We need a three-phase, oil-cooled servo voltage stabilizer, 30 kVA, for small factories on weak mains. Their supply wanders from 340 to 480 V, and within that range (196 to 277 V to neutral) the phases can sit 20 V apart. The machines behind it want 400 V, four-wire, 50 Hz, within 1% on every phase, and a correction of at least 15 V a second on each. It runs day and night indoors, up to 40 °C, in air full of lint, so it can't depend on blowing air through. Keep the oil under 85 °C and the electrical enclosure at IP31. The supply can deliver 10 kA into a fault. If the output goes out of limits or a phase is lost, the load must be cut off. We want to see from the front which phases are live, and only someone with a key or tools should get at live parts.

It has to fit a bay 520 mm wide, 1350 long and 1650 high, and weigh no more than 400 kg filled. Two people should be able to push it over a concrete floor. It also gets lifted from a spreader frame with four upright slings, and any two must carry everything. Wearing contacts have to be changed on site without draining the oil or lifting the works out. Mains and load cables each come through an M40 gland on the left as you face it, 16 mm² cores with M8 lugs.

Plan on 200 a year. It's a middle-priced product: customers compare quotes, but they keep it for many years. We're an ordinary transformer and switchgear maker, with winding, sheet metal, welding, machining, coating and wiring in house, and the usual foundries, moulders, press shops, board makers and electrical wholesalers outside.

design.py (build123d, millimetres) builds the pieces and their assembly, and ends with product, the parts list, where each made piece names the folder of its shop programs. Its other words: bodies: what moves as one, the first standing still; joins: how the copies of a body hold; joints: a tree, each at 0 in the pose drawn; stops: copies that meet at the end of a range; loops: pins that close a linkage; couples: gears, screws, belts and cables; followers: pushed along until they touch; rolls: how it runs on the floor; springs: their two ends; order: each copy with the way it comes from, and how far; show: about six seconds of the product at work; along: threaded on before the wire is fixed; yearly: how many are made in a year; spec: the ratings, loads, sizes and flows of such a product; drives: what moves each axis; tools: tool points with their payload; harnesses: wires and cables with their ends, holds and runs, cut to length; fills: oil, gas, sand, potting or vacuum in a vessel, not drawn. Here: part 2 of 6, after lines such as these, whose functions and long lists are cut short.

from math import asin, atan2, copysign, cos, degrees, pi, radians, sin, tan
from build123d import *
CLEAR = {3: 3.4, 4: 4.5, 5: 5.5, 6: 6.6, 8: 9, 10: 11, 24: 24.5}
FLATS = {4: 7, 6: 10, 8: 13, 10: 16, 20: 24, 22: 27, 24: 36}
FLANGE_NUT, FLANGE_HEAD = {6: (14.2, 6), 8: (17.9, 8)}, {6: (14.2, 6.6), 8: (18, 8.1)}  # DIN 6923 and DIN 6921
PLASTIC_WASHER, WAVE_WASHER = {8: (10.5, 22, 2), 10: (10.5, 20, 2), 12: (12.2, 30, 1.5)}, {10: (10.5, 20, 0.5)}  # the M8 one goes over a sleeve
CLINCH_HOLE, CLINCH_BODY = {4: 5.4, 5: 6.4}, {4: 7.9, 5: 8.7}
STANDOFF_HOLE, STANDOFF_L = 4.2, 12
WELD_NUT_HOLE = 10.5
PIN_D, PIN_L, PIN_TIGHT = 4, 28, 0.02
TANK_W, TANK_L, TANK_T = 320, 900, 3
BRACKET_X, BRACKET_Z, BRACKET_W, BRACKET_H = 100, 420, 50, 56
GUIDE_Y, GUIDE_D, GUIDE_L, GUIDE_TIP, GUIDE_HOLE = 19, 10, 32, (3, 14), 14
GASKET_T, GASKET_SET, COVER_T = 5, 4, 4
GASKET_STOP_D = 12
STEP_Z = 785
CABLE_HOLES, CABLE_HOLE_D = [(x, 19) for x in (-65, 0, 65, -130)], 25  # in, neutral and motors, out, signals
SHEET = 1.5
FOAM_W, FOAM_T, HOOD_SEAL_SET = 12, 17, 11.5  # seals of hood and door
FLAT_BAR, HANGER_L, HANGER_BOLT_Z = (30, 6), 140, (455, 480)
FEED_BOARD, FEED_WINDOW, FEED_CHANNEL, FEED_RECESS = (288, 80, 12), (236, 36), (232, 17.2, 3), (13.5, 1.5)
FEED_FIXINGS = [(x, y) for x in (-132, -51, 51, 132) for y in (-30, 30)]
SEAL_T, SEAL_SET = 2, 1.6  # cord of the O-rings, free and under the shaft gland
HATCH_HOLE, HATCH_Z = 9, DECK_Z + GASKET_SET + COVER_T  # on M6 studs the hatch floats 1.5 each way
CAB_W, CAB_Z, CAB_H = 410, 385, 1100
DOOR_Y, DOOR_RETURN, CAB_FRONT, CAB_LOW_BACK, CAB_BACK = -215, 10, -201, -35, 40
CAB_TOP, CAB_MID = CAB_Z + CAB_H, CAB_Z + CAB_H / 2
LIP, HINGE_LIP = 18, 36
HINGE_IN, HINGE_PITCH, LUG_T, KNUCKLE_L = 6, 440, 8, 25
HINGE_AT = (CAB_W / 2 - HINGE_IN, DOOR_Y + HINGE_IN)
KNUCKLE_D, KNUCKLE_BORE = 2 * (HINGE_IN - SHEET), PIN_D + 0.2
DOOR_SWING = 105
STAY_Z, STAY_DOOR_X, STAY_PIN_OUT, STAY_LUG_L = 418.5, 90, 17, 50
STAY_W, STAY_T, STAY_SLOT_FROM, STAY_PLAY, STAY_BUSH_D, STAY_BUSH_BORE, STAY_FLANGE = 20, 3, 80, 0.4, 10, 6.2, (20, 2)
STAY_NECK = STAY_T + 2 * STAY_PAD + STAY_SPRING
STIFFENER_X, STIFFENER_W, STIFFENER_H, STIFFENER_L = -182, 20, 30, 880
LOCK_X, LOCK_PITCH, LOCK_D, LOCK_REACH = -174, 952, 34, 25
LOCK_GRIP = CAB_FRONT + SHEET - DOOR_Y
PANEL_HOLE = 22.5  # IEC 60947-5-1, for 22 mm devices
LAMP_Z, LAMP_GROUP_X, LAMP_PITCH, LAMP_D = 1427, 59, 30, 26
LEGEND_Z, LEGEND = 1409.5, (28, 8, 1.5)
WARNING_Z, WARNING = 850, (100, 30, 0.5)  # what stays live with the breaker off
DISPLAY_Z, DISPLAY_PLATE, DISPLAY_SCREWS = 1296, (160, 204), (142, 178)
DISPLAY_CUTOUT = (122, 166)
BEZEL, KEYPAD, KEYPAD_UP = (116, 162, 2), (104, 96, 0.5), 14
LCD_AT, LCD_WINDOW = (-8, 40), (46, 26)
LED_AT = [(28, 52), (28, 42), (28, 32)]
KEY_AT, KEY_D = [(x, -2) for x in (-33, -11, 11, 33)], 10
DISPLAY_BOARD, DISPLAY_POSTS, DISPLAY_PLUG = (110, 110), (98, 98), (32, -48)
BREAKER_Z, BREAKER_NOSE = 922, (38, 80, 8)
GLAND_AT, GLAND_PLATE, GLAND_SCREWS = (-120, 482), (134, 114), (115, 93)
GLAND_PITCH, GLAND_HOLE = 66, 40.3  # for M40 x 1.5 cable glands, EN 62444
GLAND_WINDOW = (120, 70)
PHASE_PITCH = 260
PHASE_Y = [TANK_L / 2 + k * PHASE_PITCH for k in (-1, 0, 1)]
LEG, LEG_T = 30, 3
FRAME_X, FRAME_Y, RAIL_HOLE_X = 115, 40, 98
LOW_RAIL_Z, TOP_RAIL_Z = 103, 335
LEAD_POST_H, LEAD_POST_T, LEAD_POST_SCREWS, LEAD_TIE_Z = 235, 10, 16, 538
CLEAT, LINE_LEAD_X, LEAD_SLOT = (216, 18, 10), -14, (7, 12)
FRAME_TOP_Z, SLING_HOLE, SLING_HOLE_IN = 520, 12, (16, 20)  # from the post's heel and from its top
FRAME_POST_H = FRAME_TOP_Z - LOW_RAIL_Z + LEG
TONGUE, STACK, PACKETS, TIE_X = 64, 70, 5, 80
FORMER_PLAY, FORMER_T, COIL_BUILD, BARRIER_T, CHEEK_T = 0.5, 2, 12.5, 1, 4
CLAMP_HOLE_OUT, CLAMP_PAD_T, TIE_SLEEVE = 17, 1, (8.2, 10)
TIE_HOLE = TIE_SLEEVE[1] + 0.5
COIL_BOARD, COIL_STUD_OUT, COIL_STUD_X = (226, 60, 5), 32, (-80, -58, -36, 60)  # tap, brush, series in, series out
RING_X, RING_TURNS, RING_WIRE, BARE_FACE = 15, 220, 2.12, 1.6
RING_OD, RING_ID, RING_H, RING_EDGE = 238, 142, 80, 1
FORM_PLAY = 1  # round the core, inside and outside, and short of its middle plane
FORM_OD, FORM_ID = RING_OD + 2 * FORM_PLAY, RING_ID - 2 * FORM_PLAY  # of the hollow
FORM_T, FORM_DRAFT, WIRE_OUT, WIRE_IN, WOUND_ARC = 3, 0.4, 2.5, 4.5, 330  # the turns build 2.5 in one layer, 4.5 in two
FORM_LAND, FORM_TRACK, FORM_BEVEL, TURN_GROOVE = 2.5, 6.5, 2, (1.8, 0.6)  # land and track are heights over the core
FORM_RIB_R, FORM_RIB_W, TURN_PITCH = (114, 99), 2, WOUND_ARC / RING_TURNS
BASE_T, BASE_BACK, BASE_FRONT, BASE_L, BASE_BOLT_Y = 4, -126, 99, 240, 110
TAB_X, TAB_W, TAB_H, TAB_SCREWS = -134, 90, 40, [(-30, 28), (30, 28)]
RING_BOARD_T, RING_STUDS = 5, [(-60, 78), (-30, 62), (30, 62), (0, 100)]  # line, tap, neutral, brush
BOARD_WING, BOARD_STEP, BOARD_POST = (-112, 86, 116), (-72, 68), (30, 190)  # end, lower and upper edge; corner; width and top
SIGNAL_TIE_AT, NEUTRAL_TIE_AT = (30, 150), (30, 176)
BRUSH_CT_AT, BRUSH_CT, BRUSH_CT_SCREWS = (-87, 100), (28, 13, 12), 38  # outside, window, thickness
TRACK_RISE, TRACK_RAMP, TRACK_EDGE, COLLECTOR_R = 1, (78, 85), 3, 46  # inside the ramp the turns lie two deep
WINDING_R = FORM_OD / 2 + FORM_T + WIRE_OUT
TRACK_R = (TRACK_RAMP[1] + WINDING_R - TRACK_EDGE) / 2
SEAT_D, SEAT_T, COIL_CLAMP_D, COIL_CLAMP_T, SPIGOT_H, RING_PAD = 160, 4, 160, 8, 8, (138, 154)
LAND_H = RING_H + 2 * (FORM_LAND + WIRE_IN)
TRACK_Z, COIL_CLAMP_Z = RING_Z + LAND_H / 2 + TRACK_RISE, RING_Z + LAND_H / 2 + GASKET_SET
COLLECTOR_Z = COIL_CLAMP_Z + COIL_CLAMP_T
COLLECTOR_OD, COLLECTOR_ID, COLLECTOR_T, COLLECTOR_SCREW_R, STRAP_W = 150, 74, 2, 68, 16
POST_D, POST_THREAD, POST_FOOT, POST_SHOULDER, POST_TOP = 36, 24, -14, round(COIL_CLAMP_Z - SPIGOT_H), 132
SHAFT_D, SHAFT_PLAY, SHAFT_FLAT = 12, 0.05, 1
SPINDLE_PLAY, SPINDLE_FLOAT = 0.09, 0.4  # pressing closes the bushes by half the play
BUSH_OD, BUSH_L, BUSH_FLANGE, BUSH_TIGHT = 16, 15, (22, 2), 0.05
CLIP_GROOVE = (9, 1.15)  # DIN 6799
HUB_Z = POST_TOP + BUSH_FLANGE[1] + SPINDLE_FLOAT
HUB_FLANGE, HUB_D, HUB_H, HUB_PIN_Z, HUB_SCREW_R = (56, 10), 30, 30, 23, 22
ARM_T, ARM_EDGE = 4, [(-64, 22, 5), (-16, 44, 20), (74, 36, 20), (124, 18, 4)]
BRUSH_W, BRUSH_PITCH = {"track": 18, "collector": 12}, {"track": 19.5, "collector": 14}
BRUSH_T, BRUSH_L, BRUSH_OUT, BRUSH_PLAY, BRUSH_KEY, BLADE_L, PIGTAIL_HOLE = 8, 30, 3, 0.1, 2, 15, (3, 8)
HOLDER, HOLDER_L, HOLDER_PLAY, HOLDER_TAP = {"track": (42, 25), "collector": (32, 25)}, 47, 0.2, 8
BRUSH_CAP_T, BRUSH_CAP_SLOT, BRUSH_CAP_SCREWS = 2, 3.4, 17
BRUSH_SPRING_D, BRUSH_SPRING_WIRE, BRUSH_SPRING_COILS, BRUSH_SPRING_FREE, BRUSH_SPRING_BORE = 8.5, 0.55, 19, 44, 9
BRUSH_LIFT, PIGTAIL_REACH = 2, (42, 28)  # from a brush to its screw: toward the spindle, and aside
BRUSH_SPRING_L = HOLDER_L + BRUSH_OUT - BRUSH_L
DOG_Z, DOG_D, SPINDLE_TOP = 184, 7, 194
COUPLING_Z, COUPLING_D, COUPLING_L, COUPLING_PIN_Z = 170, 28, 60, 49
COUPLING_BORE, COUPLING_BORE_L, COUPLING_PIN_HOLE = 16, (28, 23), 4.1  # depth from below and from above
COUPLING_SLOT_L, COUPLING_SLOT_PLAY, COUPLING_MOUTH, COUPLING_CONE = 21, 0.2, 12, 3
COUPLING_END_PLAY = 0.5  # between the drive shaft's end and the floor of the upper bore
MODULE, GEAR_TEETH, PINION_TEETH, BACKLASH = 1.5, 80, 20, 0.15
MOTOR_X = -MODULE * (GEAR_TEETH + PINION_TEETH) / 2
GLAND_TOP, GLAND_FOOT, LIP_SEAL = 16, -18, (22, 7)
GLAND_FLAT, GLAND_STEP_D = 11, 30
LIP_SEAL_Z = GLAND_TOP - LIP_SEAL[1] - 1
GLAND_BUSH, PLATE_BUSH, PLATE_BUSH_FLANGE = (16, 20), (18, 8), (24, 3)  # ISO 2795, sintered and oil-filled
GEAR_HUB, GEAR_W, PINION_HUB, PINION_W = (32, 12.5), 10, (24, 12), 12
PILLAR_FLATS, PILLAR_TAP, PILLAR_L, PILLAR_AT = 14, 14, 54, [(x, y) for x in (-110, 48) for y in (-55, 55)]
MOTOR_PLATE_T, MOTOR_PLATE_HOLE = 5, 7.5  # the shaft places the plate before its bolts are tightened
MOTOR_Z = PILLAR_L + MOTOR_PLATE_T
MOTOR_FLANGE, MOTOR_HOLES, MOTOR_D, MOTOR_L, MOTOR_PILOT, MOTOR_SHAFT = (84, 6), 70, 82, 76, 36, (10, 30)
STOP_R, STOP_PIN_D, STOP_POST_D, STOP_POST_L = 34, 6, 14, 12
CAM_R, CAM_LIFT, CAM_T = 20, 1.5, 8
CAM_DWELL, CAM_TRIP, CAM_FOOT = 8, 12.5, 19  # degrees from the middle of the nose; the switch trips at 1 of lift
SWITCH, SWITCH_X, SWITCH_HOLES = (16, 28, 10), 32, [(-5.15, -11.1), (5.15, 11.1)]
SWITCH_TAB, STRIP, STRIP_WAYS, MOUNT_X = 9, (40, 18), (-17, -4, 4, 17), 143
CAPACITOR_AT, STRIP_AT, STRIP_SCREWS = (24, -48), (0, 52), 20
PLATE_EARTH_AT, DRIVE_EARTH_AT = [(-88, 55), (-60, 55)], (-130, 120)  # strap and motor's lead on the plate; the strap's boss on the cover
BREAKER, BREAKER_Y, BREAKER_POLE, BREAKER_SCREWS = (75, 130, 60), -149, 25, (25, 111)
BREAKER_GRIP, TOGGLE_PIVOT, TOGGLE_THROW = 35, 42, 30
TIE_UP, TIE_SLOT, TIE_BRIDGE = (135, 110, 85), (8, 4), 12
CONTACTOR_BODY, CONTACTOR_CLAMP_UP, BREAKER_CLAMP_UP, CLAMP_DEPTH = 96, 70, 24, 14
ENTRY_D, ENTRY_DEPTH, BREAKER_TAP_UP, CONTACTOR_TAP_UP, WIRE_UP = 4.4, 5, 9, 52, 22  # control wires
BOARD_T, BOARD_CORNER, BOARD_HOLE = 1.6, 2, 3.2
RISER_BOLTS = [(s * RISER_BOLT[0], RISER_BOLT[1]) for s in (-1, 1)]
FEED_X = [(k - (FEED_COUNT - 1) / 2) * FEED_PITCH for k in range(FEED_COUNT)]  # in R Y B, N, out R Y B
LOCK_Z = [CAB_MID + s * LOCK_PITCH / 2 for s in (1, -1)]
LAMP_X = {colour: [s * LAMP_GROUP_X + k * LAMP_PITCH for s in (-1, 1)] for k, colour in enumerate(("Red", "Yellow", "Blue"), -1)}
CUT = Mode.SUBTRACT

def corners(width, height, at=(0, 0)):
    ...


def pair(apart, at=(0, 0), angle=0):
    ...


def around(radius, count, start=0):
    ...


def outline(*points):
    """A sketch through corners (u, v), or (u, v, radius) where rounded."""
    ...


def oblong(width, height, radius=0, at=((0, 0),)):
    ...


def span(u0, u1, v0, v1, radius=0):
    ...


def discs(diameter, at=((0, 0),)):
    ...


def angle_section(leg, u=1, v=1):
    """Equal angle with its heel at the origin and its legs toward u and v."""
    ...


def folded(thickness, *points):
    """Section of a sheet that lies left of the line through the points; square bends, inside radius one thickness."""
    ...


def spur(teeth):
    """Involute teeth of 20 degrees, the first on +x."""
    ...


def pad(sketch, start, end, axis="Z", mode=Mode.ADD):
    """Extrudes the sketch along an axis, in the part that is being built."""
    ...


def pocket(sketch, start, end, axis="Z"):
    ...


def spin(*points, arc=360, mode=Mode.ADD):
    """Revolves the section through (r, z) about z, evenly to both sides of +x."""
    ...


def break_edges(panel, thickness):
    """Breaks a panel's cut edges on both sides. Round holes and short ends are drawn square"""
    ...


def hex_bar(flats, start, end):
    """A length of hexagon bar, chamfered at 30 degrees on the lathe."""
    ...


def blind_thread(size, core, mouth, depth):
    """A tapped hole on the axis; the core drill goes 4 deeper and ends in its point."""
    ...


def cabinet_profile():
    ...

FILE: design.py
def make_cabinet_shell(deburred=True):
    """Floor, stepped back and roof in one sheet, with mitred lips."""
    x, z, bend = CAB_W / 2, CAB_H / 2, 2 * SHEET
    step = STEP_Z - CAB_MID
    with BuildPart() as shell:
        pad(folded(SHEET, (CAB_FRONT, LIP - z), *cabinet_profile(), (CAB_FRONT, z - LIP)), SHEET - x, x - SHEET, "X")
        for u, lip in ((-1, LIP), (1, HINGE_LIP)):
            for v in (-1, 1):
                mitre = [(x, z), (x - bend, z), (x - bend, z - bend), (x - lip, z - LIP), (x, z - LIP)]
                pocket(outline(*[(u * a, v * b) for a, b in mitre]), CAB_FRONT, CAB_FRONT + bend, "Y")
        pocket(discs(CLEAR[8] + 1, RISER_BOLTS), step, step + SHEET)
        pocket(discs(CABLE_HOLE_D, CABLE_HOLES), step, step + SHEET)
        pocket(discs(CLEAR[8] + 1, pair(2 * BRACKET_X, (0, BRACKET_Z - CAB_MID))), CAB_LOW_BACK - SHEET, CAB_LOW_BACK, "Y")
        if deburred:
            break_edges(shell, SHEET)
    return shell.part


def side_blank(inward, lip):
    """A side with its outer face on x = 0 and a mitred lip toward the middle."""
    z, bend = CAB_H / 2, 2 * SHEET
    _, heel, crook, knee, crown, _ = cabinet_profile()
    flat_from = CAB_FRONT + bend
    pad(outline((flat_from, -z), (*heel, bend), (*crook, SHEET), (*knee, bend), (*crown, bend), (flat_from, z)), 0, inward * SHEET, "X")
    pad(folded(SHEET, *[(0, flat_from + bend), (0, CAB_FRONT), (inward * lip, CAB_FRONT)][::inward]), bend - z, z - bend)
    for v in (-1, 1):
        pocket(outline((inward * bend, v * (z - bend)), (inward * lip, v * (z - bend)), (inward * lip, v * (z - LIP))), CAB_FRONT, flat_from, "Y")


def make_left_side(deburred=True):
    at = (GLAND_AT[0], GLAND_AT[1] - CAB_MID)
    with BuildPart() as side:
        side_blank(1, LIP)
        pocket(oblong(*GLAND_WINDOW, 8, [at]), 0, SHEET, "X")
        pocket(discs(CLINCH_HOLE[4], corners(*GLAND_SCREWS, at)), 0, SHEET, "X")
        if deburred:
            break_edges(side, SHEET)
    return side.part


def make_right_side(deburred=True):
    with BuildPart() as side:
        side_blank(-1, HINGE_LIP)
        if deburred:
            break_edges(side, SHEET)
    return side.part


def make_gland_plate():
    with BuildPart() as plate:
        pad(oblong(*GLAND_PLATE, 2), 0, SHEET)
        pocket(discs(GLAND_HOLE, pair(GLAND_PITCH)), 0, SHEET)
        pocket(discs(CLEAR[4], corners(*GLAND_SCREWS)), 0, SHEET)
    return plate.part


def make_blind_grommet():
    r = GLAND_HOLE / 2
    with BuildPart() as grommet:
        spin((0, -4), (r + 1.5, -4), (r + 1.5, 0), (r, 0), (r, SHEET), (r + 1.5, SHEET), (r + 1.5, SHEET + 1.5, 1),
             (r - 3, SHEET + 1.5, 1), (r - 3, -3), (0, -3))
    return grommet.part


def make_cable_grommet():
    r = CABLE_HOLE_D / 2
    with BuildPart() as grommet:
        spin((r - 2, -3), (r - 0.5, -3), (r + 1.2, -1), (r + 1.2, 0), (r, 0), (r, SHEET), (r + 2.5, SHEET), (r + 2.5, SHEET + 2, 1), (r - 2, SHEET + 2, 1))
    return grommet.part


def make_hinge_lug():  # about the pin; its neck clears the door's return
    foot = CAB_FRONT - HINGE_AT[1]
    with BuildPart() as lug:
        pad(outline((0, -4), (0, 3), (-8, 3, 1), (-8, foot), (-14, foot), (-14, -4, 4)) + discs(8), -LUG_T, 0)
        pocket(discs(PIN_D - PIN_TIGHT), -LUG_T, 0)
    return lug.part


def make_hinge_knuckle():  # the pin enters at its countersunk end
    with BuildPart() as knuckle:
        pad(discs(KNUCKLE_D) - discs(KNUCKLE_BORE), 0, KNUCKLE_L)
        chamfer(knuckle.edges().group_by(Axis.Z)[-1].sort_by(SortBy.RADIUS)[0], 0.5)
    return knuckle.part


STAY_PIVOT, STAY_PIN = Vector(STAY_DOOR_X, DOOR_Y + SHEET + STAY_PIN_OUT, STAY_Z), Vector(0, CAB_FRONT + SHEET + STAY_PIN_OUT, STAY_Z)
STAY_REACH = round(((STAY_PIVOT - HINGE_AT).rotate(Axis.Z, DOOR_SWING) + HINGE_AT - STAY_PIN).length, 1)


def make_door_stay():  # about its pivot on the door; the slot's far end stops the door
    slot_end, wide = STAY_REACH - STAY_PLAY / 2, STAY_BUSH_D + STAY_PLAY
    with BuildPart() as stay:
        with BuildSketch():
            SlotCenterPoint((STAY_REACH / 2, 0), (0, 0), STAY_W)
            SlotCenterPoint(((STAY_SLOT_FROM + slot_end) / 2, 0), (slot_end, 0), wide, mode=CUT)
            Circle(wide / 2, mode=CUT)
        extrude(amount=STAY_T)
    return stay.part


def make_stay_lug():
    with BuildPart() as lug:
        pad(angle_section(LEG, 1, -1), -STAY_LUG_L / 2, STAY_LUG_L / 2, "X")
        pocket(discs(CLEAR[6], [(0, STAY_PIN_OUT)]), -LEG_T, 0)
    return lug.part


def make_stay_bush():
    with BuildPart() as bush:
        pad(discs(STAY_BUSH_D), 0, STAY_NECK)
        pad(discs(STAY_FLANGE[0]), STAY_NECK, STAY_NECK + STAY_FLANGE[1])
        pocket(discs(STAY_BUSH_BORE), 0, STAY_NECK + STAY_FLANGE[1])
    return bush.part


# ======== Door and what it carries: x across, y up, z out of the face
def make_door(deburred=True):
    x, y, bend = CAB_W / 2, CAB_H / 2, 2 * SHEET
    display, locks = (0, DISPLAY_Z - CAB_MID), [(LOCK_X, z - CAB_MID) for z in LOCK_Z]
    with BuildPart() as door:
        for half, long, axis in ((x, y, "Y"), (y, x, "X")):  # the face with each pair of returns
            with BuildPart() as channel:
                pad(folded(SHEET, (half, -DOOR_RETURN), (half, 0), (-half, 0), (-half, -DOOR_RETURN)), bend - long, long - bend, axis)
                pocket(discs(PANEL_HOLE, [(u, LAMP_Z - CAB_MID) for row in LAMP_X.values() for u in row]), -SHEET, 0)
                pocket(discs(PANEL_HOLE, locks) - (oblong(30, 30, 0, locks) - oblong(20.2, 30, 0, locks)), -SHEET, 0)
                pocket(oblong(*DISPLAY_CUTOUT, 3, [display]), -SHEET, 0)
                pocket(discs(CLINCH_HOLE[4], corners(*DISPLAY_SCREWS, display)), -SHEET, 0)
                pocket(oblong(BREAKER_NOSE[0] + 3, BREAKER_NOSE[1] + 3, 2, [(0, BREAKER_Z - CAB_MID)]), -SHEET, 0)
                if deburred:
                    break_edges(channel, SHEET)
    return door.part


def make_door_seal():
    left, right, top = -CAB_W / 2 + LIP - 3, CAB_W / 2 - HINGE_LIP + 3, CAB_H / 2 - LIP + 3
    with BuildPart() as seal:
        pad(span(left - FOAM_W, right + FOAM_W, -top - FOAM_W, top + FOAM_W), -FOAM_T, 0)
        pocket(span(left, right, -top, top), -FOAM_T, 0)
    return seal.part


def make_door_stiffener():  # keeps the seal squeezed between the two locks
    with BuildPart() as stiffener:
        pad(folded(SHEET, (STIFFENER_W, 0), (0, 0), (0, -STIFFENER_H)), -STIFFENER_L / 2, STIFFENER_L / 2, "Y")
    return stiffener.part


def make_lock_housing():
    with BuildPart() as housing:
        pad(discs(22) - oblong(4, 22, 0, pair(24)), -LOCK_GRIP, 0)
        spin((0, 0), (LOCK_D / 2, 0), (LOCK_D / 2, 1.5), (LOCK_D / 2 - 6, 4.5, 3), (0, 4.5))
        pocket(discs(18), 0, 4.5)
        pocket(discs(14.1), -LOCK_GRIP, 0)
    return housing.part


def make_lock_spindle():
    with BuildPart() as spindle:
        spin((0, -LOCK_GRIP), (7, -LOCK_GRIP), (7, 0), (8.5, 0), (8.5, 3.5, 0.5), (0, 3.5))
        pad(oblong(8, 8), -LOCK_GRIP - 2.8, -LOCK_GRIP)
        pocket(oblong(2.5, 12) + discs(7) - discs(3), -3, 3.5)  # for a double-bit key, DIN 43668
        pocket(discs(5), -LOCK_GRIP - 2.8, -LOCK_GRIP + 9)
    return spindle.part


LOCK_CAM_T = 3


def make_lock_cam():  # its ramps draw the door onto the seal
    ramp = [(-12, -5), (-3, 0), (3, 0), (12, -5)]
    with BuildPart() as cam:
        pad(span(-10, 9, -9, 9, 3) - oblong(8.05, 8.05), -LOCK_CAM_T, 0)
        pad(outline(*ramp, *[(y, z - LOCK_CAM_T) for y, z in ramp[::-1]]), -LOCK_REACH, -9, "X")
    return cam.part


def make_lamp():  # 22 mm device, IEC 60947-5-1
    r = LAMP_D / 2
    with BuildPart() as lamp:
        spin((0, -42), (10, -42), (10, -20), (11, -20), (11, 0), (r, 0), (r, 3), (r - 1, 3), (r - 1, 9, 5), (0, 9))
        pocket(oblong(4, 4, 0, pair(10)), -42, -34)
    return lamp.part


def make_lamp_nut():
    with BuildPart() as nut:
        pad(discs(28.5) - discs(22) - discs(3, around(15, 8)), 0, 8)
    return nut.part


def make_legend_plate():
    with BuildPart() as plate:
        pad(oblong(*LEGEND[:2], 1), 0, LEGEND[2])
    return plate.part


def make_warning_label():
    with BuildPart() as label:
        pad(oblong(*WARNING[:2], 2), 0, WARNING[2])
    return label.part


def display_openings(thickness):
    pocket(oblong(*LCD_WINDOW, 1, [LCD_AT]), 0, thickness)
    pocket(discs(KEY_D + 0.6, KEY_AT), 0, thickness)
    pocket(discs(5.4, LED_AT), 0, thickness)


def make_display_plate():
    with BuildPart() as plate:
        pad(oblong(*DISPLAY_PLATE, 2), 0, SHEET)
        display_openings(SHEET)
        pocket(discs(CLEAR[4], corners(*DISPLAY_SCREWS)), 0, SHEET)
        pocket(discs(STANDOFF_HOLE, corners(*DISPLAY_POSTS, (0, KEYPAD_UP))), 0, SHEET)
    return plate.part


def make_display_bezel():
    with BuildPart() as bezel:
        pad(oblong(*BEZEL[:2], 2), 0, BEZEL[2])
        display_openings(BEZEL[2])
    return bezel.part


def make_keypad_overlay():
    with BuildPart() as overlay:
        pad(oblong(*KEYPAD[:2], 2, [(0, KEYPAD_UP)]), 0, KEYPAD[2])
        display_openings(KEYPAD[2])
    return overlay.part


def make_display_board():
    with BuildPart() as board:
        pad(oblong(*DISPLAY_BOARD, BOARD_CORNER), 0, BOARD_T)
        pocket(discs(BOARD_HOLE, corners(*DISPLAY_POSTS)), 0, BOARD_T)
    return board.part


def make_lcd():
    with BuildPart() as lcd:
        pad(oblong(LCD_WINDOW[0] + 10, LCD_WINDOW[1] + 12), 0, STANDOFF_L - SHEET - 0.5)
        pad(oblong(LCD_WINDOW[0] - 1, LCD_WINDOW[1] - 1, 1), 0, STANDOFF_L + 1)
    return lcd.part


def make_key_switch():
    with BuildPart() as switch:
        pad(oblong(12, 12), 0, 4)
        pocket(discs(6.1), 1.5, 4)
    return switch.part


def make_key_button():
    top = STANDOFF_L + BEZEL[2] + 2
    with BuildPart() as button:
        spin((0, 2), (3, 2), (3, 6), (KEY_D / 2, 6), (KEY_D / 2, top, 1), (0, top))
    return button.part


def make_status_led():  # on its spacer
    top = STANDOFF_L + BEZEL[2] + 2.5
    with BuildPart() as led:
        spin((0, 0), (2.9, 0), (2.9, 9), (2.5, 9), (2.5, top, 2.2), (0, top))
    return led.part


def make_breaker():
    """Moulded case, three poles; only the nose shows."""
    wide, high, deep = BREAKER
    with BuildPart() as case:
        pad(oblong(wide, high, 2), 0, deep)
        pad(oblong(*BREAKER_NOSE[:2], 2), deep, deep + BREAKER_NOSE[2])
        pocket(oblong(16.2, 34), TOGGLE_PIVOT - 8, deep + BREAKER_NOSE[2])
        pocket(discs(6.1, [(0, TOGGLE_PIVOT)]), -12, 12, "X")
        pocket(oblong(26, 10, 1, pair(58, angle=90)), deep + BREAKER_NOSE[2] - 0.5, deep + BREAKER_NOSE[2])
        pocket(discs(CLEAR[4], corners(*BREAKER_SCREWS)), 0, deep)
        pocket(discs(9, corners(*BREAKER_SCREWS)), BREAKER_GRIP, deep)
        poles = [k * BREAKER_POLE for k in (-1, 0, 1)]
        pocket(discs(ENTRY_D, [(x, BREAKER_TAP_UP) for x in poles]), -high / 2, ENTRY_DEPTH - high / 2, "Y")  # control taps, on the mains side
        for end in (-1, 1):
            pocket(oblong(12, 12, 0, [(x, BREAKER_CLAMP_UP) for x in poles]), end * high / 2, end * (high / 2 - CLAMP_DEPTH), "Y")
            pocket(discs(9, [(x, end * (high / 2 - 9)) for x in poles]), deep - 12, deep)
    return case.part


def make_breaker_toggle():  # about its pivot
    with BuildPart() as toggle:
        pad(discs(6), -11.9, 11.9, "X")
        pad(outline((-6, -6, 4), (6, -6, 4), (4, 36, 2), (-4, 36, 2)), -8, 8, "X")
    return toggle.part


# ======== Frame in the tank
RAIL_HALF = TANK_L / 2 - FRAME_Y
CLEAT_Y = [(k - 1.5) * PHASE_PITCH for k in range(4)]
CLAMP_Y = STACK / 2 + CLAMP_PAD_T
CLAMP_HOLE_Y = CLAMP_Y + CLAMP_HOLE_OUT


def make_rail(holes_apart, cleats=()):
    with BuildPart() as rail:
        pad(angle_section(LEG, -1, -1), -RAIL_HALF, RAIL_HALF, "Y")
        for y in PHASE_Y:
            pocket(discs(WELD_NUT_HOLE, pair(holes_apart, (RAIL_HOLE_X - FRAME_X, y - TANK_L / 2), 90)), -LEG_T, 0)
        for y in cleats:
            pocket(discs(CLINCH_HOLE[4], [(RAIL_HOLE_X - FRAME_X, y)]), -LEG_T, 0)
        for y in cleats[1:-1]:
            pocket(discs(CLINCH_HOLE[4], pair(LEAD_POST_SCREWS, (y, -LEG / 2))), -LEG_T, 0, "X")
    return rail.part


def make_lead_post():
    """The long leads are tied to it, above the brush arms."""
    with BuildPart() as post:
        pad(span(-LEG / 2, LEG / 2, -12, LEAD_POST_H, 3), 0, LEAD_POST_T)
        pocket(discs(CLEAR[4], pair(LEAD_POST_SCREWS)), 0, LEAD_POST_T)
        pocket(discs(6, pair(13, (0, LEAD_TIE_Z - TOP_RAIL_Z + LEG / 2), 90)), 0, LEAD_POST_T)
    return post.part


def make_lead_cleat():
    """A comb: the leads, with their lugs on, are laid in its open slots and lashed with cotton tape, where they rise between two regulators."""
    long, wide, thick = CLEAT
    with BuildPart() as cleat:
        pad(oblong(long, wide, 2), 0, thick)
        pocket(oblong(LEAD_SLOT[0], 2 * LEAD_SLOT[1], 3, [(x, wide / 2) for x in (*COIL_STUD_X, LINE_LEAD_X)]), 0, thick)
        pocket(discs(CLEAR[4], pair(2 * RAIL_HOLE_X)), 0, thick)
    return cleat.part


def make_frame_post():
    """Its side is bolted to a hanger; until then a shackle goes in its eye. Both legs are drilled alike, so it fits any corner."""
    with BuildPart() as post:
        pad(angle_section(LEG), 0, FRAME_POST_H)
        for axis in "XY":
            pocket(discs(SLING_HOLE, [(SLING_HOLE_IN[0], FRAME_POST_H - SLING_HOLE_IN[1])]), 0, LEG_T, axis)
            pocket(discs(CLEAR[8], [(SLING_HOLE_IN[0], z - LOW_RAIL_Z + LEG) for z in HANGER_BOLT_Z]), 0, LEG_T, axis)
    return post.part


def make_frame_bearer():
    half = FRAME_X + LEG_T
    with BuildPart() as bearer:
        pad(angle_section(LEG, -1, -1), -half, half, "X")
        pocket(discs(GUIDE_HOLE, [(0, GUIDE_Y - FRAME_Y + LEG_T)]), -LEG_T, 0)
    return bearer.part


def make_frame_tie():
    with BuildPart() as tie:
        pad(span(-LEG_T, 0, -LEG, 0), -FRAME_X - LEG_T, FRAME_X + LEG_T, "X")
    return tie.part


# ======== Buck-boost transformer
LIMB, WINDOW_H, PACKET = TONGUE / 2, 1.5 * TONGUE, STACK / PACKETS
TIE_HOLES, TIE_GRIP = pair(2 * TIE_X, (0, LIMB / 2)), 2 * (CLAMP_Y + LEG_T)


def make_e_core():
    """One packet; E and yoke change ends from packet to packet."""
    with BuildPart() as core:
        pad(span(-3 * LIMB, 3 * LIMB, 0, LIMB + WINDOW_H), -PACKET / 2, PACKET / 2, "Y")
        pocket(oblong(LIMB, WINDOW_H, 0, pair(3 * LIMB, (0, LIMB + WINDOW_H / 2))), -PACKET / 2, PACKET / 2, "Y")
        pocket(discs(TIE_HOLE, TIE_HOLES), -PACKET / 2, PACKET / 2, "Y")
    return core.part


def make_core_yoke():
    with BuildPart() as yoke:
        pad(span(-3 * LIMB, 3 * LIMB, 0, LIMB), -PACKET / 2, PACKET / 2, "Y")
        pocket(discs(TIE_HOLE, TIE_HOLES), -PACKET / 2, PACKET / 2, "Y")
    return yoke.part


def coil_layer(start, build):
    """A ring round the tongue; start counts from the former's bore."""
    inner, outer = [oblong(TONGUE + 2 * (FORMER_PLAY + out), STACK + 2 * (FORMER_PLAY + out), 1 + out) for out in (start, start + build)]
    return outer - inner


def make_coil_former():
    with BuildPart() as former:
        pad(coil_layer(0, FORMER_T), 0, WINDOW_H)
    return former.part


def make_coil_cheek():
    with BuildPart() as cheek:
        pad(coil_layer(FORMER_T, 2 * COIL_BUILD + BARRIER_T + 1), 0, CHEEK_T)
        for x in (-20, 20):
            pocket(oblong(10, 16, 4, pair(STACK + 32, (x, 0), 90)), 0, CHEEK_T)  # leads and oil
    return cheek.part


def make_primary_winding():
    with BuildPart() as winding:
        pad(coil_layer(FORMER_T, COIL_BUILD), 0, WINDOW_H - 2 * CHEEK_T)
    return winding.part


def make_coil_barrier():
    with BuildPart() as barrier:
        pad(coil_layer(FORMER_T + COIL_BUILD, BARRIER_T), 0, WINDOW_H - 2 * CHEEK_T)
    return barrier.part


def make_series_winding():
    with BuildPart() as winding:
        pad(coil_layer(FORMER_T + COIL_BUILD + BARRIER_T, COIL_BUILD), 0, WINDOW_H - 2 * CHEEK_T)
    return winding.part


def make_core_clamp():
    with BuildPart() as clamp:
        pad(angle_section(LEG), -FRAME_X, FRAME_X, "X")
        pocket(discs(TIE_HOLE, TIE_HOLES), 0, LEG_T, "Y")
        pocket(discs(CLEAR[8], pair(2 * RAIL_HOLE_X, (0, CLAMP_HOLE_OUT))), 0, LEG_T)
    return clamp.part


def make_clamp_pad():
    """With the sleeves, it keeps clamps and bolts from shorting the laminations."""
    with BuildPart() as strip:
        pad(span(-3 * LIMB, 3 * LIMB, 0, LEG) - discs(TIE_HOLE, TIE_HOLES), 0, CLAMP_PAD_T, "Y")
    return strip.part


def make_tie_sleeve():
    """It reaches on into the insulating washer under the nut."""
    with BuildPart() as sleeve:
        pad(discs(TIE_SLEEVE[1]) - discs(TIE_SLEEVE[0]), 0.5 - TIE_GRIP - PLASTIC_WASHER[8][2], 0)
    return sleeve.part


def make_coil_board():
    long, wide, thick = COIL_BOARD
    with BuildPart() as board:
        pad(span(-long / 2, long / 2, 14 - wide, 14, 4), 0, thick)
        pocket(discs(CLEAR[8], pair(2 * RAIL_HOLE_X)), 0, thick)
        pocket(discs(CLEAR[6], [(x, -COIL_STUD_OUT) for x in COIL_STUD_X]), 0, thick)
    return board.part


# ======== Regulator
BASE_BOLTS = corners(2 * RAIL_HOLE_X, 2 * BASE_BOLT_Y, (-RING_X, 0))
WINDING_BORE = FORM_ID - 2 * (FORM_T + WIRE_IN)
COLLECTOR_SCREWS, HUB_SCREWS = around(COLLECTOR_SCREW_R, 3), around(HUB_SCREW_R, 3)
OIL_HOLES, SEAT_SCREWS = around(29, 6), around(52, 2)
HOLDER_AT = {"track": (TRACK_R, TRACK_Z, 0), "collector": (-COLLECTOR_R, COLLECTOR_Z + COLLECTOR_T, 90)}  # x, z of the contact, and the way of its two brushes
BRUSH_AT = {f"{name} brush {k + 1}": (*at, z, angle, 2 * k - 1) for name, (x, z, angle) in HOLDER_AT.items() for k, at in enumerate(pair(BRUSH_PITCH[name], (x, 0), angle))}
PIGTAIL_SCREWS = [(x - copysign(PIGTAIL_REACH[0], x), y + side * PIGTAIL_REACH[1]) for x, y, _, _, side in BRUSH_AT.values()]
CAP_SCREWS = pair(BRUSH_CAP_SCREWS, angle=90)
JOURNAL, SPINDLE_D = SHAFT_D - SHAFT_PLAY, SHAFT_D - SPINDLE_PLAY


def make_regulator_base():
    with BuildPart() as base:
        pad(span(BASE_BACK, BASE_FRONT, -BASE_L / 2, BASE_L / 2, 8), 0, BASE_T)
        pad(folded(BASE_T, (TAB_X, TAB_H), (TAB_X, 0), (0, 0)), -TAB_W / 2, TAB_W / 2, "Y")
        pocket(discs(CLEAR[24]) + discs(8, OIL_HOLES) + discs(CLEAR[4], SEAT_SCREWS) + discs(CLEAR[8], BASE_BOLTS), 0, BASE_T)
        pocket(discs(4, TAB_SCREWS), TAB_X, TAB_X + BASE_T, "X")
    return base.part


def make_ring_board():
    """The brush lead passes through its wing, and the current transformer on it; the long leads are tied to its post."""
    half, (end, low, high), (step, foot), (post, top) = TAB_W / 2, BOARD_WING, BOARD_STEP, BOARD_POST
    ties = [*pair(TIE_BRIDGE, SIGNAL_TIE_AT, 90), *pair(TIE_BRIDGE, NEUTRAL_TIE_AT, 90)]
    with BuildPart() as board:
        pad(outline((-half, 16, 4), (half, 16, 4), (half, top, 4), (half - post, top, 4), (half - post, high, 5), (end, high, 4), (end, low, 4),
                    (step, low, 5), (step, foot, 4), (-half, foot, 5)), -RING_BOARD_T, 0, "X")
        pocket(discs(CLEAR[4], TAB_SCREWS + ties) + discs(CLEAR[6], RING_STUDS), -RING_BOARD_T, 0, "X")
        pocket(discs(BRUSH_CT[1], [BRUSH_CT_AT]) + discs(CLEAR[4], pair(BRUSH_CT_SCREWS, BRUSH_CT_AT)), -RING_BOARD_T, 0, "X")
    return board.part

def make_brush_ct():
    outside, window, thick = BRUSH_CT
    with BuildPart() as ct:
        pad(oblong(BRUSH_CT_SCREWS + 10, 10, 3) - discs(CLEAR[4], pair(BRUSH_CT_SCREWS)), 0, FOOT_T)
        pad(discs(outside), 0, thick)
        pocket(discs(window), 0, thick)
    return ct.part


def make_centre_post():  # M24 x 1.5 at both ends
    bore, thread, body = BUSH_OD / 2, POST_THREAD / 2, POST_D / 2
    with BuildPart() as post:
        spin((bore, POST_FOOT + 0.5), (bore + 0.5, POST_FOOT), (thread - 1, POST_FOOT), (thread, POST_FOOT + 1), (thread, BASE_T), (body, BASE_T),
             (body, POST_SHOULDER), (thread, POST_SHOULDER), (thread, POST_TOP - 1), (thread - 1, POST_TOP), (bore + 0.5, POST_TOP), (bore, POST_TOP - 0.5))
    return post.part


def make_post_bush():
    seat, (flange, thick) = (BUSH_OD + BUSH_TIGHT) / 2, BUSH_FLANGE
    with BuildPart() as bush:
        spin((SHAFT_D / 2, -BUSH_L), (seat - 0.4, -BUSH_L), (seat, 1 - BUSH_L), (seat, 0), (flange / 2, 0), (flange / 2, thick),
             (SHAFT_D / 2 + 0.3, thick), (SHAFT_D / 2, thick - 0.3))
    return bush.part


def make_coil_seat():
    with BuildPart() as seat:
        pad(discs(SEAT_D), 0, SEAT_T)
        pad(discs(WINDING_BORE - 1), SEAT_T, SEAT_T + SPIGOT_H)
        pocket(discs(POST_D + 0.3) + discs(8, OIL_HOLES) + discs(4, SEAT_SCREWS), 0, SEAT_T + SPIGOT_H)
    return seat.part


def make_coil_clamp():
    with BuildPart() as clamp:
        pad(discs(COIL_CLAMP_D), 0, COIL_CLAMP_T)
        pad(discs(WINDING_BORE - 1), -SPIGOT_H, 0)
        pocket(discs(CLEAR[24]) + discs(8, OIL_HOLES) + discs(4, COLLECTOR_SCREWS), -SPIGOT_H, COIL_CLAMP_T)
    return clamp.part


def make_ring_pad():
    """Soft nitrile under and over the ring: it spreads the clamp's load on the crossing turns, and follows them as they settle."""
    with BuildPart() as ring:
        pad(discs(RING_PAD[1]) - discs(RING_PAD[0]), 0, GASKET_T)
    return ring.part


def make_ring_core():
    """The first and last layers are of narrower strip, and clear the end forms' round corners."""
    with BuildPart() as core:
        pad(discs(RING_OD) - discs(RING_ID), RING_EDGE - RING_H / 2, RING_H / 2 - RING_EDGE)
        pad(discs(RING_OD - 2 * RING_EDGE) - discs(RING_ID + 2 * RING_EDGE), -RING_H / 2, RING_H / 2)
    return core.part


def crown(inner, land, track, inner_round):
    """Across the ring's end: a land for the clamp, then a ramp up to the track."""
    return [(inner, land, inner_round), (TRACK_RAMP[0], land), (TRACK_RAMP[1], track)]


def mirrored(points):
    return [(r, -z, *radius) for r, z, *radius in points[::-1]]


def end_form_skin():
    """Outside of an end form, from its inner lip over the top; the grooves run out on a bevel."""
    inner, outer, top = FORM_ID / 2 - FORM_T, FORM_OD / 2 + FORM_T, RING_H / 2
    edge, track = outer - FORM_DRAFT, top + FORM_TRACK
    return [(inner, FORM_PLAY), *crown(inner + FORM_DRAFT, top + FORM_LAND, track, 2), (edge - FORM_BEVEL, track), (edge, track - FORM_BEVEL, FORM_T), (outer, FORM_PLAY)]


def end_form_hollow():
    """Inside of an end form. It bears on the core's face alone: by its land, and by two ribs under the track."""
    inner, outer, top = FORM_ID / 2, FORM_OD / 2, RING_H / 2
    roof, ribs = top + FORM_TRACK - FORM_T, []
    for near in FORM_RIB_R:
        far = near + FORM_RIB_W
        ribs += [(far + 1.5, roof), (far + FORM_DRAFT, roof - 1), (far, top), (near, top), (near - FORM_DRAFT, roof - 1), (near - 1.5, roof)]
    return [(outer + FORM_DRAFT, FORM_PLAY), (outer, roof, 1.5), *ribs,
            (TRACK_RAMP[1], roof), (TRACK_RAMP[0] + 1, top), (inner, top, RING_EDGE), (inner - FORM_DRAFT, FORM_PLAY)]


def end_ribs():
    """Plan of the two ribs that the first and the last turn lie against."""
    return [Rot(Z=side * WOUND_ARC / 2) * span(TRACK_RAMP[1] + 1, FORM_OD / 2 - 1, 0, side * FORM_RIB_W) for side in (-1, 1)]


def make_end_form(hollow=True):
    """A groove for each turn keeps the track at one pitch and one height."""
    top, (wide, deep) = RING_H / 2 + FORM_TRACK, TURN_GROOVE
    with BuildPart() as groove:
        pad(outline((0, top - deep), (wide, top + deep), (-wide, top + deep)), TRACK_RAMP[0], FORM_OD / 2 + FORM_T, "X")
    with BuildPart() as form:
        spin(*end_form_skin(), *(end_form_hollow() if hollow else ()))
        with PolarLocations(0, RING_TURNS, (TURN_PITCH - WOUND_ARC) / 2, WOUND_ARC):
            add(groove.part, mode=CUT)
        for rib in end_ribs():
            pad(rib, top, LAND_H / 2 + TRACK_RISE)
    return form.part


def make_ring_winding():
    """One layer outside the ramp and two within it; the raised top, lapped flat and bare, is the track."""
    top, skin = LAND_H / 2 + TRACK_RISE, end_form_skin()
    end = [*crown(WINDING_BORE / 2, LAND_H / 2, top, 4), (WINDING_R, top, TRACK_EDGE)]
    with BuildPart() as winding:
        spin(*end, *mirrored(end))
        spin(*skin, *mirrored(skin), mode=CUT)
        gap = [(-FORM_ID / 2, -RING_H / 2), (-WINDING_R - 1, -RING_H / 2), (-WINDING_R - 1, top), (-FORM_ID / 2, top)]
        spin(*gap, arc=360 - WOUND_ARC, mode=CUT)  # the turns close the gap in the bore and underneath
        for rib in end_ribs():
            pocket(rib, -top, -RING_H / 2)
    return winding.part


def make_collector_ring():
    """Its strap crosses the winding's gap and ends in a fork between the brush stud's two nuts."""
    strap_x, stud_z = TAB_X - RING_BOARD_T - FLANGE_NUT[6][1] - COLLECTOR_T, RING_STUDS[-1][1] - COLLECTOR_Z
    with BuildPart() as ring:
        pad(discs(COLLECTOR_OD) - discs(COLLECTOR_ID), 0, COLLECTOR_T)
        pad(folded(COLLECTOR_T, (-COLLECTOR_SCREW_R, COLLECTOR_T), (strap_x, COLLECTOR_T), (strap_x, stud_z - 8)), -STRAP_W / 2, STRAP_W / 2, "Y")
        pocket(discs(CLEAR[4], COLLECTOR_SCREWS), 0, COLLECTOR_T)
        pocket(discs(CLEAR[6], [(0, stud_z)]) + oblong(CLEAR[6], 8, 0, [(0, stud_z - 4)]), strap_x, strap_x + COLLECTOR_T, "X")
    return ring.part


CLIP_Z = POST_FOOT - BUSH_FLANGE[1] - 1.1


def make_brush_spindle():
    r, foot = SPINDLE_D / 2, CLIP_Z - 4
    with BuildPart() as spindle:
        spin((0, foot), (r - 1, foot), (r, foot + 1), (r, SPINDLE_TOP - 3), (r - 1.5, SPINDLE_TOP), (0, SPINDLE_TOP))
        pocket(discs(SHAFT_D) - discs(CLIP_GROOVE[0]), CLIP_Z, CLIP_Z + CLIP_GROOVE[1])
        pocket(discs(PIN_D - PIN_TIGHT, [(0, HUB_Z + HUB_PIN_Z), (0, DOG_Z)]), -r, r, "Y")
    return spindle.part


def make_arm_hub():
    with BuildPart() as hub:
        pad(discs(HUB_FLANGE[0]), 0, HUB_FLANGE[1])
        pad(discs(HUB_D), 0, HUB_H)
        pocket(discs(SHAFT_D) + discs(4, HUB_SCREWS), 0, HUB_H)
        pocket(discs(PIN_D, [(0, HUB_PIN_Z)]), -HUB_D, HUB_D, "Y")
    return hub.part


def make_drive_pin():
    """Its thick end enters only the coupling's wide slot, so that cams and stop always match the brush."""
    shoulder, end, r = SPINDLE_D / 2, PIN_L / 2, PIN_D / 2
    with BuildPart() as pin:
        spin((0, -end), (r - 0.4, -end), (r, 1 - end), (r, shoulder), (DOG_D / 2, shoulder), (DOG_D / 2, end), (0, end))
    return pin.part


def make_brush_arm():
    """A broad plate that spreads the contacts' heat."""
    with BuildPart() as arm:
        pad(outline(*mirrored(ARM_EDGE), *ARM_EDGE), 0, ARM_T)
        pocket(discs(HUB_D + 0.3) + discs(CLEAR[4], HUB_SCREWS) + discs(4, PIGTAIL_SCREWS), 0, ARM_T)
        for kind, (x, _, angle) in HOLDER_AT.items():
            pocket(Pos(x, 0) * Rot(Z=angle) * oblong(*[side + HOLDER_PLAY for side in HOLDER[kind]]), 0, ARM_T)
    return arm.part


def brush_corners(kind, side, play=0):
    """Section of the inner (-1) or outer brush. On the track one corner is cut off, so that each fits only its own guide, one way round."""
    x, y = side * (BRUSH_W[kind] + play) / 2, (BRUSH_T + play) / 2
    return [(-x, -y), (x, -y), (x, y)] + ([(side * BRUSH_KEY - x, y), (-x, y - BRUSH_KEY)] if kind == "track" else [(-x, y)])


def blade_edge(side):
    """One face of a blade, at its two ends. The blade widens with the turns' pitch, and stays just too narrow to touch three of them."""
    middle = TRACK_R + side * BRUSH_PITCH["track"] / 2
    return [(x, round(2 * (middle + x) * radians(TURN_PITCH) - BARE_FACE - BRUSH_PLAY, 1) / 2) for x, _ in pair(BRUSH_W["track"])]


def make_brush_holder(kind):
    """Guides two brushes that share the current, each under its own spring, which a bore keeps straight."""
    with BuildPart() as holder:
        pad(oblong(*HOLDER[kind]), 0, HOLDER_L)
        for side in (-1, 1):
            pocket(Pos(side * BRUSH_PITCH[kind] / 2, 0) * outline(*brush_corners(kind, side, BRUSH_PLAY)), 0, HOLDER_L)
        pocket(discs(BRUSH_SPRING_BORE, pair(BRUSH_PITCH[kind])), 0, HOLDER_L)
        pocket(discs(4, CAP_SCREWS), HOLDER_L - HOLDER_TAP, HOLDER_L)
        pocket(discs(3.3, CAP_SCREWS), HOLDER_L - HOLDER_TAP - 3, HOLDER_L)
    return holder.part


def make_brush_cap(kind):
    """Its open slots let a brush go in with spring, pigtail and lug on it."""
    long, wide = HOLDER[kind]
    with BuildPart() as cap:
        with BuildSketch():
            RectangleRounded(long, wide, 2)
            with Locations(*pair(long)):
                SlotCenterToCenter(long - BRUSH_PITCH[kind], BRUSH_CAP_SLOT, mode=CUT)
        extrude(amount=BRUSH_CAP_T)
        pocket(discs(CLEAR[4], CAP_SCREWS), 0, BRUSH_CAP_T)
    return cap.part


def make_brush(kind, side=1):
    """On the track, a blade that keeps its shape as it wears, 11.7 A/cm2 at full load; on the collector, the whole face, 8.2 A/cm2."""
    with BuildPart() as brush:
        pad(outline(*brush_corners(kind, side)), BLADE_L if kind == "track" else 0, BRUSH_L)
        if kind == "track":
            pad(outline(*mirrored(blade_edge(side)), *blade_edge(side)), 0, BLADE_L)
        pocket(discs(PIGTAIL_HOLE[0]), BRUSH_L - PIGTAIL_HOLE[1], BRUSH_L)
    return brush.part


def make_brush_spring():
    with BuildPart() as spring:
        pad(discs(BRUSH_SPRING_D) - discs(BRUSH_SPRING_D - 2 * BRUSH_SPRING_WIRE), 0, BRUSH_SPRING_L)
    return spring.part


def make_coupling():
    """Slides along the drive shaft's pin and, across that, along the spindle's, so the two may stand 2 out of line; its flared slots find the pin from 20 degrees off."""
    bore, mouth, (below, above) = COUPLING_BORE / 2, COUPLING_MOUTH / 2, COUPLING_BORE_L
    with BuildPart() as coupling:
        pad(discs(COUPLING_D), 0, COUPLING_L)
        spin((0, 0), (bore + COUPLING_CONE, 0), (bore, COUPLING_CONE), (bore, below), (0, below), mode=CUT)
        pocket(discs(COUPLING_BORE), COUPLING_L - above, COUPLING_L)
        for side, pin in ((1, DOG_D), (-1, PIN_D)):
            pocket(oblong(pin + COUPLING_SLOT_PLAY, COUPLING_D, 0, [(0, side * COUPLING_D / 2)]), 0, COUPLING_SLOT_L)
        pocket(outline((-mouth, 0), (mouth, 0), (0, mouth / tan(radians(30)))), -COUPLING_D, COUPLING_D, "Y")
        pocket(discs(COUPLING_PIN_HOLE, [(0, COUPLING_PIN_Z)]), -COUPLING_D, COUPLING_D, "X")
    return coupling.part


# ======== Servo drive
COUPLING_DOWN = TOP_RAIL_Z + COUPLING_Z - HATCH_Z
GEAR_Z = GLAND_TOP + PLASTIC_WASHER[12][2] + GEAR_HUB[1]
SHAFT_FLAT_Z = (GEAR_Z - GEAR_HUB[1] + 2, GEAR_Z - 2)
MOTOR_SCREWS = corners(MOTOR_HOLES, MOTOR_HOLES, (MOTOR_X, 0))
SWITCH_SCREWS = [(SWITCH_X + x, y) for x, y in SWITCH_HOLES]


def make_shaft_gland():  # M24 x 1.5 below the hatch's top
    """The O-ring lies round the step that seats on the hatch."""
    r, seat = POST_THREAD / 2, LIP_SEAL[0] / 2
    with BuildPart() as gland:
        hex_bar(FLATS[24], SEAL_SET, GLAND_TOP)
        spin((0, GLAND_FOOT), (r - 1, GLAND_FOOT), (r, GLAND_FOOT + 1), (r, 0), (GLAND_STEP_D / 2, 0), (GLAND_STEP_D / 2, SEAL_SET), (0, SEAL_SET))
        pocket(span(-r, r, GLAND_FLAT, r), GLAND_FOOT, 0)
        pocket(discs(GLAND_BUSH[0]), GLAND_FOOT, GLAND_TOP)
        spin((0, LIP_SEAL_Z), (seat, LIP_SEAL_Z), (seat, GLAND_TOP - 1), (seat + 0.4, GLAND_TOP), (0, GLAND_TOP), mode=CUT)
    return gland.part


def make_lip_seal():
    lip, rim, high = JOURNAL / 2 - 0.2, LIP_SEAL[0] / 2, LIP_SEAL[1]
    with BuildPart() as seal:
        spin((rim - 0.5, 0), (rim, 0.5), (rim, high), (lip + 0.6, high), (lip, 2), (lip + 0.8, 1), (lip + 2, 1), (lip + 2, high - 2), (rim - 1.5, high - 2), (rim - 1.5, 0))
    return seal.part


def make_drive_shaft():
    r, foot, top = JOURNAL / 2, COUPLING_DOWN + COUPLING_L - COUPLING_BORE_L[1] + COUPLING_END_PLAY, MOTOR_Z + 2 * SWITCH[2] + 4
    with BuildPart() as shaft:
        spin((0, foot), (r - 0.5, foot), (r, foot + 0.5), (r, top - 2), (r - 1, top), (0, top))
        pocket(discs(PIN_D - PIN_TIGHT, [(0, COUPLING_DOWN + COUPLING_PIN_Z)]), -r, r, "X")
        pocket(span(-r, r, *SHAFT_FLAT_Z), SHAFT_D / 2 - SHAFT_FLAT, r, "Y")
    return shaft.part


def make_gear_wheel():
    hub_d, hub_l = GEAR_HUB
    with BuildPart() as gear:
        pad(spur(GEAR_TEETH), 0, GEAR_W)
        pad(discs(hub_d), -hub_l, 0)
        pocket(discs(SHAFT_D) + discs(STOP_PIN_D - PIN_TIGHT, [(0, -STOP_R)]), -hub_l, GEAR_W)
        pocket(discs(6, [(0, -hub_l / 2)]), 0, hub_d, "Y")
    return gear.part


def make_pinion():
    hub_d, hub_l = PINION_HUB
    with BuildPart() as pinion:
        pad(spur(PINION_TEETH), 0, PINION_W)
        pad(discs(hub_d), PINION_W, PINION_W + hub_l)
        pocket(discs(MOTOR_SHAFT[0]), 0, PINION_W + hub_l)
        pocket(discs(5, [(0, PINION_W + hub_l / 2)]), 0, hub_d, "Y")
    return pinion.part


def make_pillar(length):  # M6 at both ends; short ones are tapped through
    with BuildPart() as pillar:
        hex_bar(PILLAR_FLATS, 0, length)
        if length < 3 * PILLAR_TAP:
            pocket(discs(6), 0, length)
        else:
            blind_thread(6, 5, 0, PILLAR_TAP)
            blind_thread(6, 5, length, -PILLAR_TAP)
    return pillar.part


def make_stop_post():  # tapped M6
    with BuildPart() as post:
        pad(discs(STOP_POST_D), 0, STOP_POST_L)
        chamfer(post.edges().sort_by(Axis.Z)[0], 0.5)
        pocket(discs(6), 0, STOP_POST_L)
    return post.part


def make_motor_plate():
    (left, front), *_, (right, back) = PILLAR_AT
    with BuildPart() as plate:
        pad(span(left - 12, right + 12, front - 10, back + 10, 6), 0, MOTOR_PLATE_T)
        pocket(discs(PLATE_BUSH[0]) + discs(MOTOR_PILOT + 0.2, [(MOTOR_X, 0)]), 0, MOTOR_PLATE_T)
        pocket(discs(MOTOR_PLATE_HOLE, PILLAR_AT) + discs(CLEAR[6], [(0, STOP_R)]), 0, MOTOR_PLATE_T)
        pocket(discs(6, PLATE_EARTH_AT) + discs(5, MOTOR_SCREWS) + discs(4, [CAPACITOR_AT]) + discs(3, SWITCH_SCREWS + pair(STRIP_SCREWS, STRIP_AT)), 0, MOTOR_PLATE_T)
    return plate.part


def make_motor_case():
    with BuildPart() as case:
        pad(oblong(MOTOR_FLANGE[0], MOTOR_FLANGE[0], 6), 0, MOTOR_FLANGE[1])
        spin((0, -2), (MOTOR_PILOT / 2, -2), (MOTOR_PILOT / 2, 0), (MOTOR_D / 2, 0), (MOTOR_D / 2, MOTOR_L, 4), (0, MOTOR_L))
        pocket(discs(CLEAR[5], corners(MOTOR_HOLES, MOTOR_HOLES)), 0, MOTOR_FLANGE[1])
        pocket(discs(MOTOR_SHAFT[0] + 0.05), -2, 30)
    return case.part


def make_motor_shaft():
    size, long = MOTOR_SHAFT
    with BuildPart() as shaft:
        pad(discs(size - 0.02), -long, 30)
        pocket(span(-size, size, size / 2 - SHAFT_FLAT, size), -long, -5)
    return shaft.part


def make_limit_cam():
    """Its nose points along +x; it is set on the shaft and held by a screw."""
    (x0, y0), (x1, y1) = around(CAM_R, 1, CAM_FOOT)[0], around(CAM_R + CAM_LIFT, 1, CAM_DWELL)[0]
    with BuildPart() as cam:
        with BuildSketch() as profile:
            with BuildLine():
                ThreePointArc((x0, y0), (-CAM_R, 0), (x0, -y0))
                Line((x0, -y0), (x1, -y1))
                ThreePointArc((x1, -y1), (CAM_R + CAM_LIFT, 0), (x1, y1))
                Line((x1, y1), (x0, y0))
            make_face()
            fillet(profile.vertices(), 5)
        extrude(amount=CAM_T / 2, both=True)
        pocket(discs(SHAFT_D), -CAM_T, CAM_T)
        pocket(discs(4), 0, CAM_R, "Y")
    return cam.part


def make_limit_switch():
    deep, wide, high = SWITCH
    with BuildPart() as switch:
        pad(oblong(deep, wide, 2), -high / 2, high / 2)
        pad(span(0, deep / 2 + SWITCH_TAB, -9, -4.2) + span(0, deep / 2 + SWITCH_TAB, 1.2, 6), -0.25, 0.25)
        pocket(discs(3.1, SWITCH_HOLES), -high / 2, high / 2)
        pocket(discs(4.1), -deep / 2, CAM_R - SWITCH_X + 12, "X")
    return switch.part


def make_limit_plunger():
    with BuildPart() as plunger:
        spin((0, 0), (2, 0, 1.9), (2, 10), (0, 10))
    return plunger.part


def make_motor_capacitor():  # about its fixing hole
    with BuildPart() as capacitor:
        pad(span(-44, -7, -10, 10, 2), 0, 30)
        pad(span(-10, 5, -5, 5, 2) - discs(CLEAR[4]), 0, 2)
    return capacitor.part


def make_tie_mount():
    with BuildPart() as mount:
        pad(oblong(25, 25, 2), 0, 1.5)
        pad(oblong(10, 10, 1), 1.5, 4.5)
        pocket(span(-2.5, 2.5, 1.5, 3.2), -5, 5, "X")
    return mount.part


def make_terminal_strip():
    ways = [(x, 0) for x in STRIP_WAYS]
    with BuildPart() as strip:
        pad(oblong(*STRIP), 0, 6)
        pad(oblong(4, STRIP[1]) + oblong(6, STRIP[1], 0, ways), 6, 15)
        pocket(discs(CLEAR[3], pair(STRIP_SCREWS)), 0, 6)
        pocket(discs(4, ways), 12, 15)
    return strip.part


# ======== Feed-throughs
def make_feed_gasket():
    with BuildPart() as gasket:
        pad(oblong(*FEED_BOARD[:2], 4) - oblong(*FEED_WINDOW, 6) - discs(GASKET_STOP_D + 1, FEED_FIXINGS), 0, GASKET_T)
    return gasket.part


def make_feed_board():
    """The studs' hexagons seat hard in the channel, which keeps them from turning; each O-ring has a recess of its own."""
    thick, row = FEED_BOARD[2], [(x, 0) for x in FEED_X]
    with BuildPart() as board:
        pad(oblong(*FEED_BOARD[:2], 4), 0, thick)
        pocket(oblong(*FEED_CHANNEL[:2], 5), thick - FEED_CHANNEL[2], thick)
        pocket(discs(FEED_RECESS[0], row), thick - FEED_CHANNEL[2] - FEED_RECESS[1], thick)
        pocket(discs(CLEAR[6] + 0.4, FEED_FIXINGS) + discs(8.2, row), 0, thick)
    return board.part
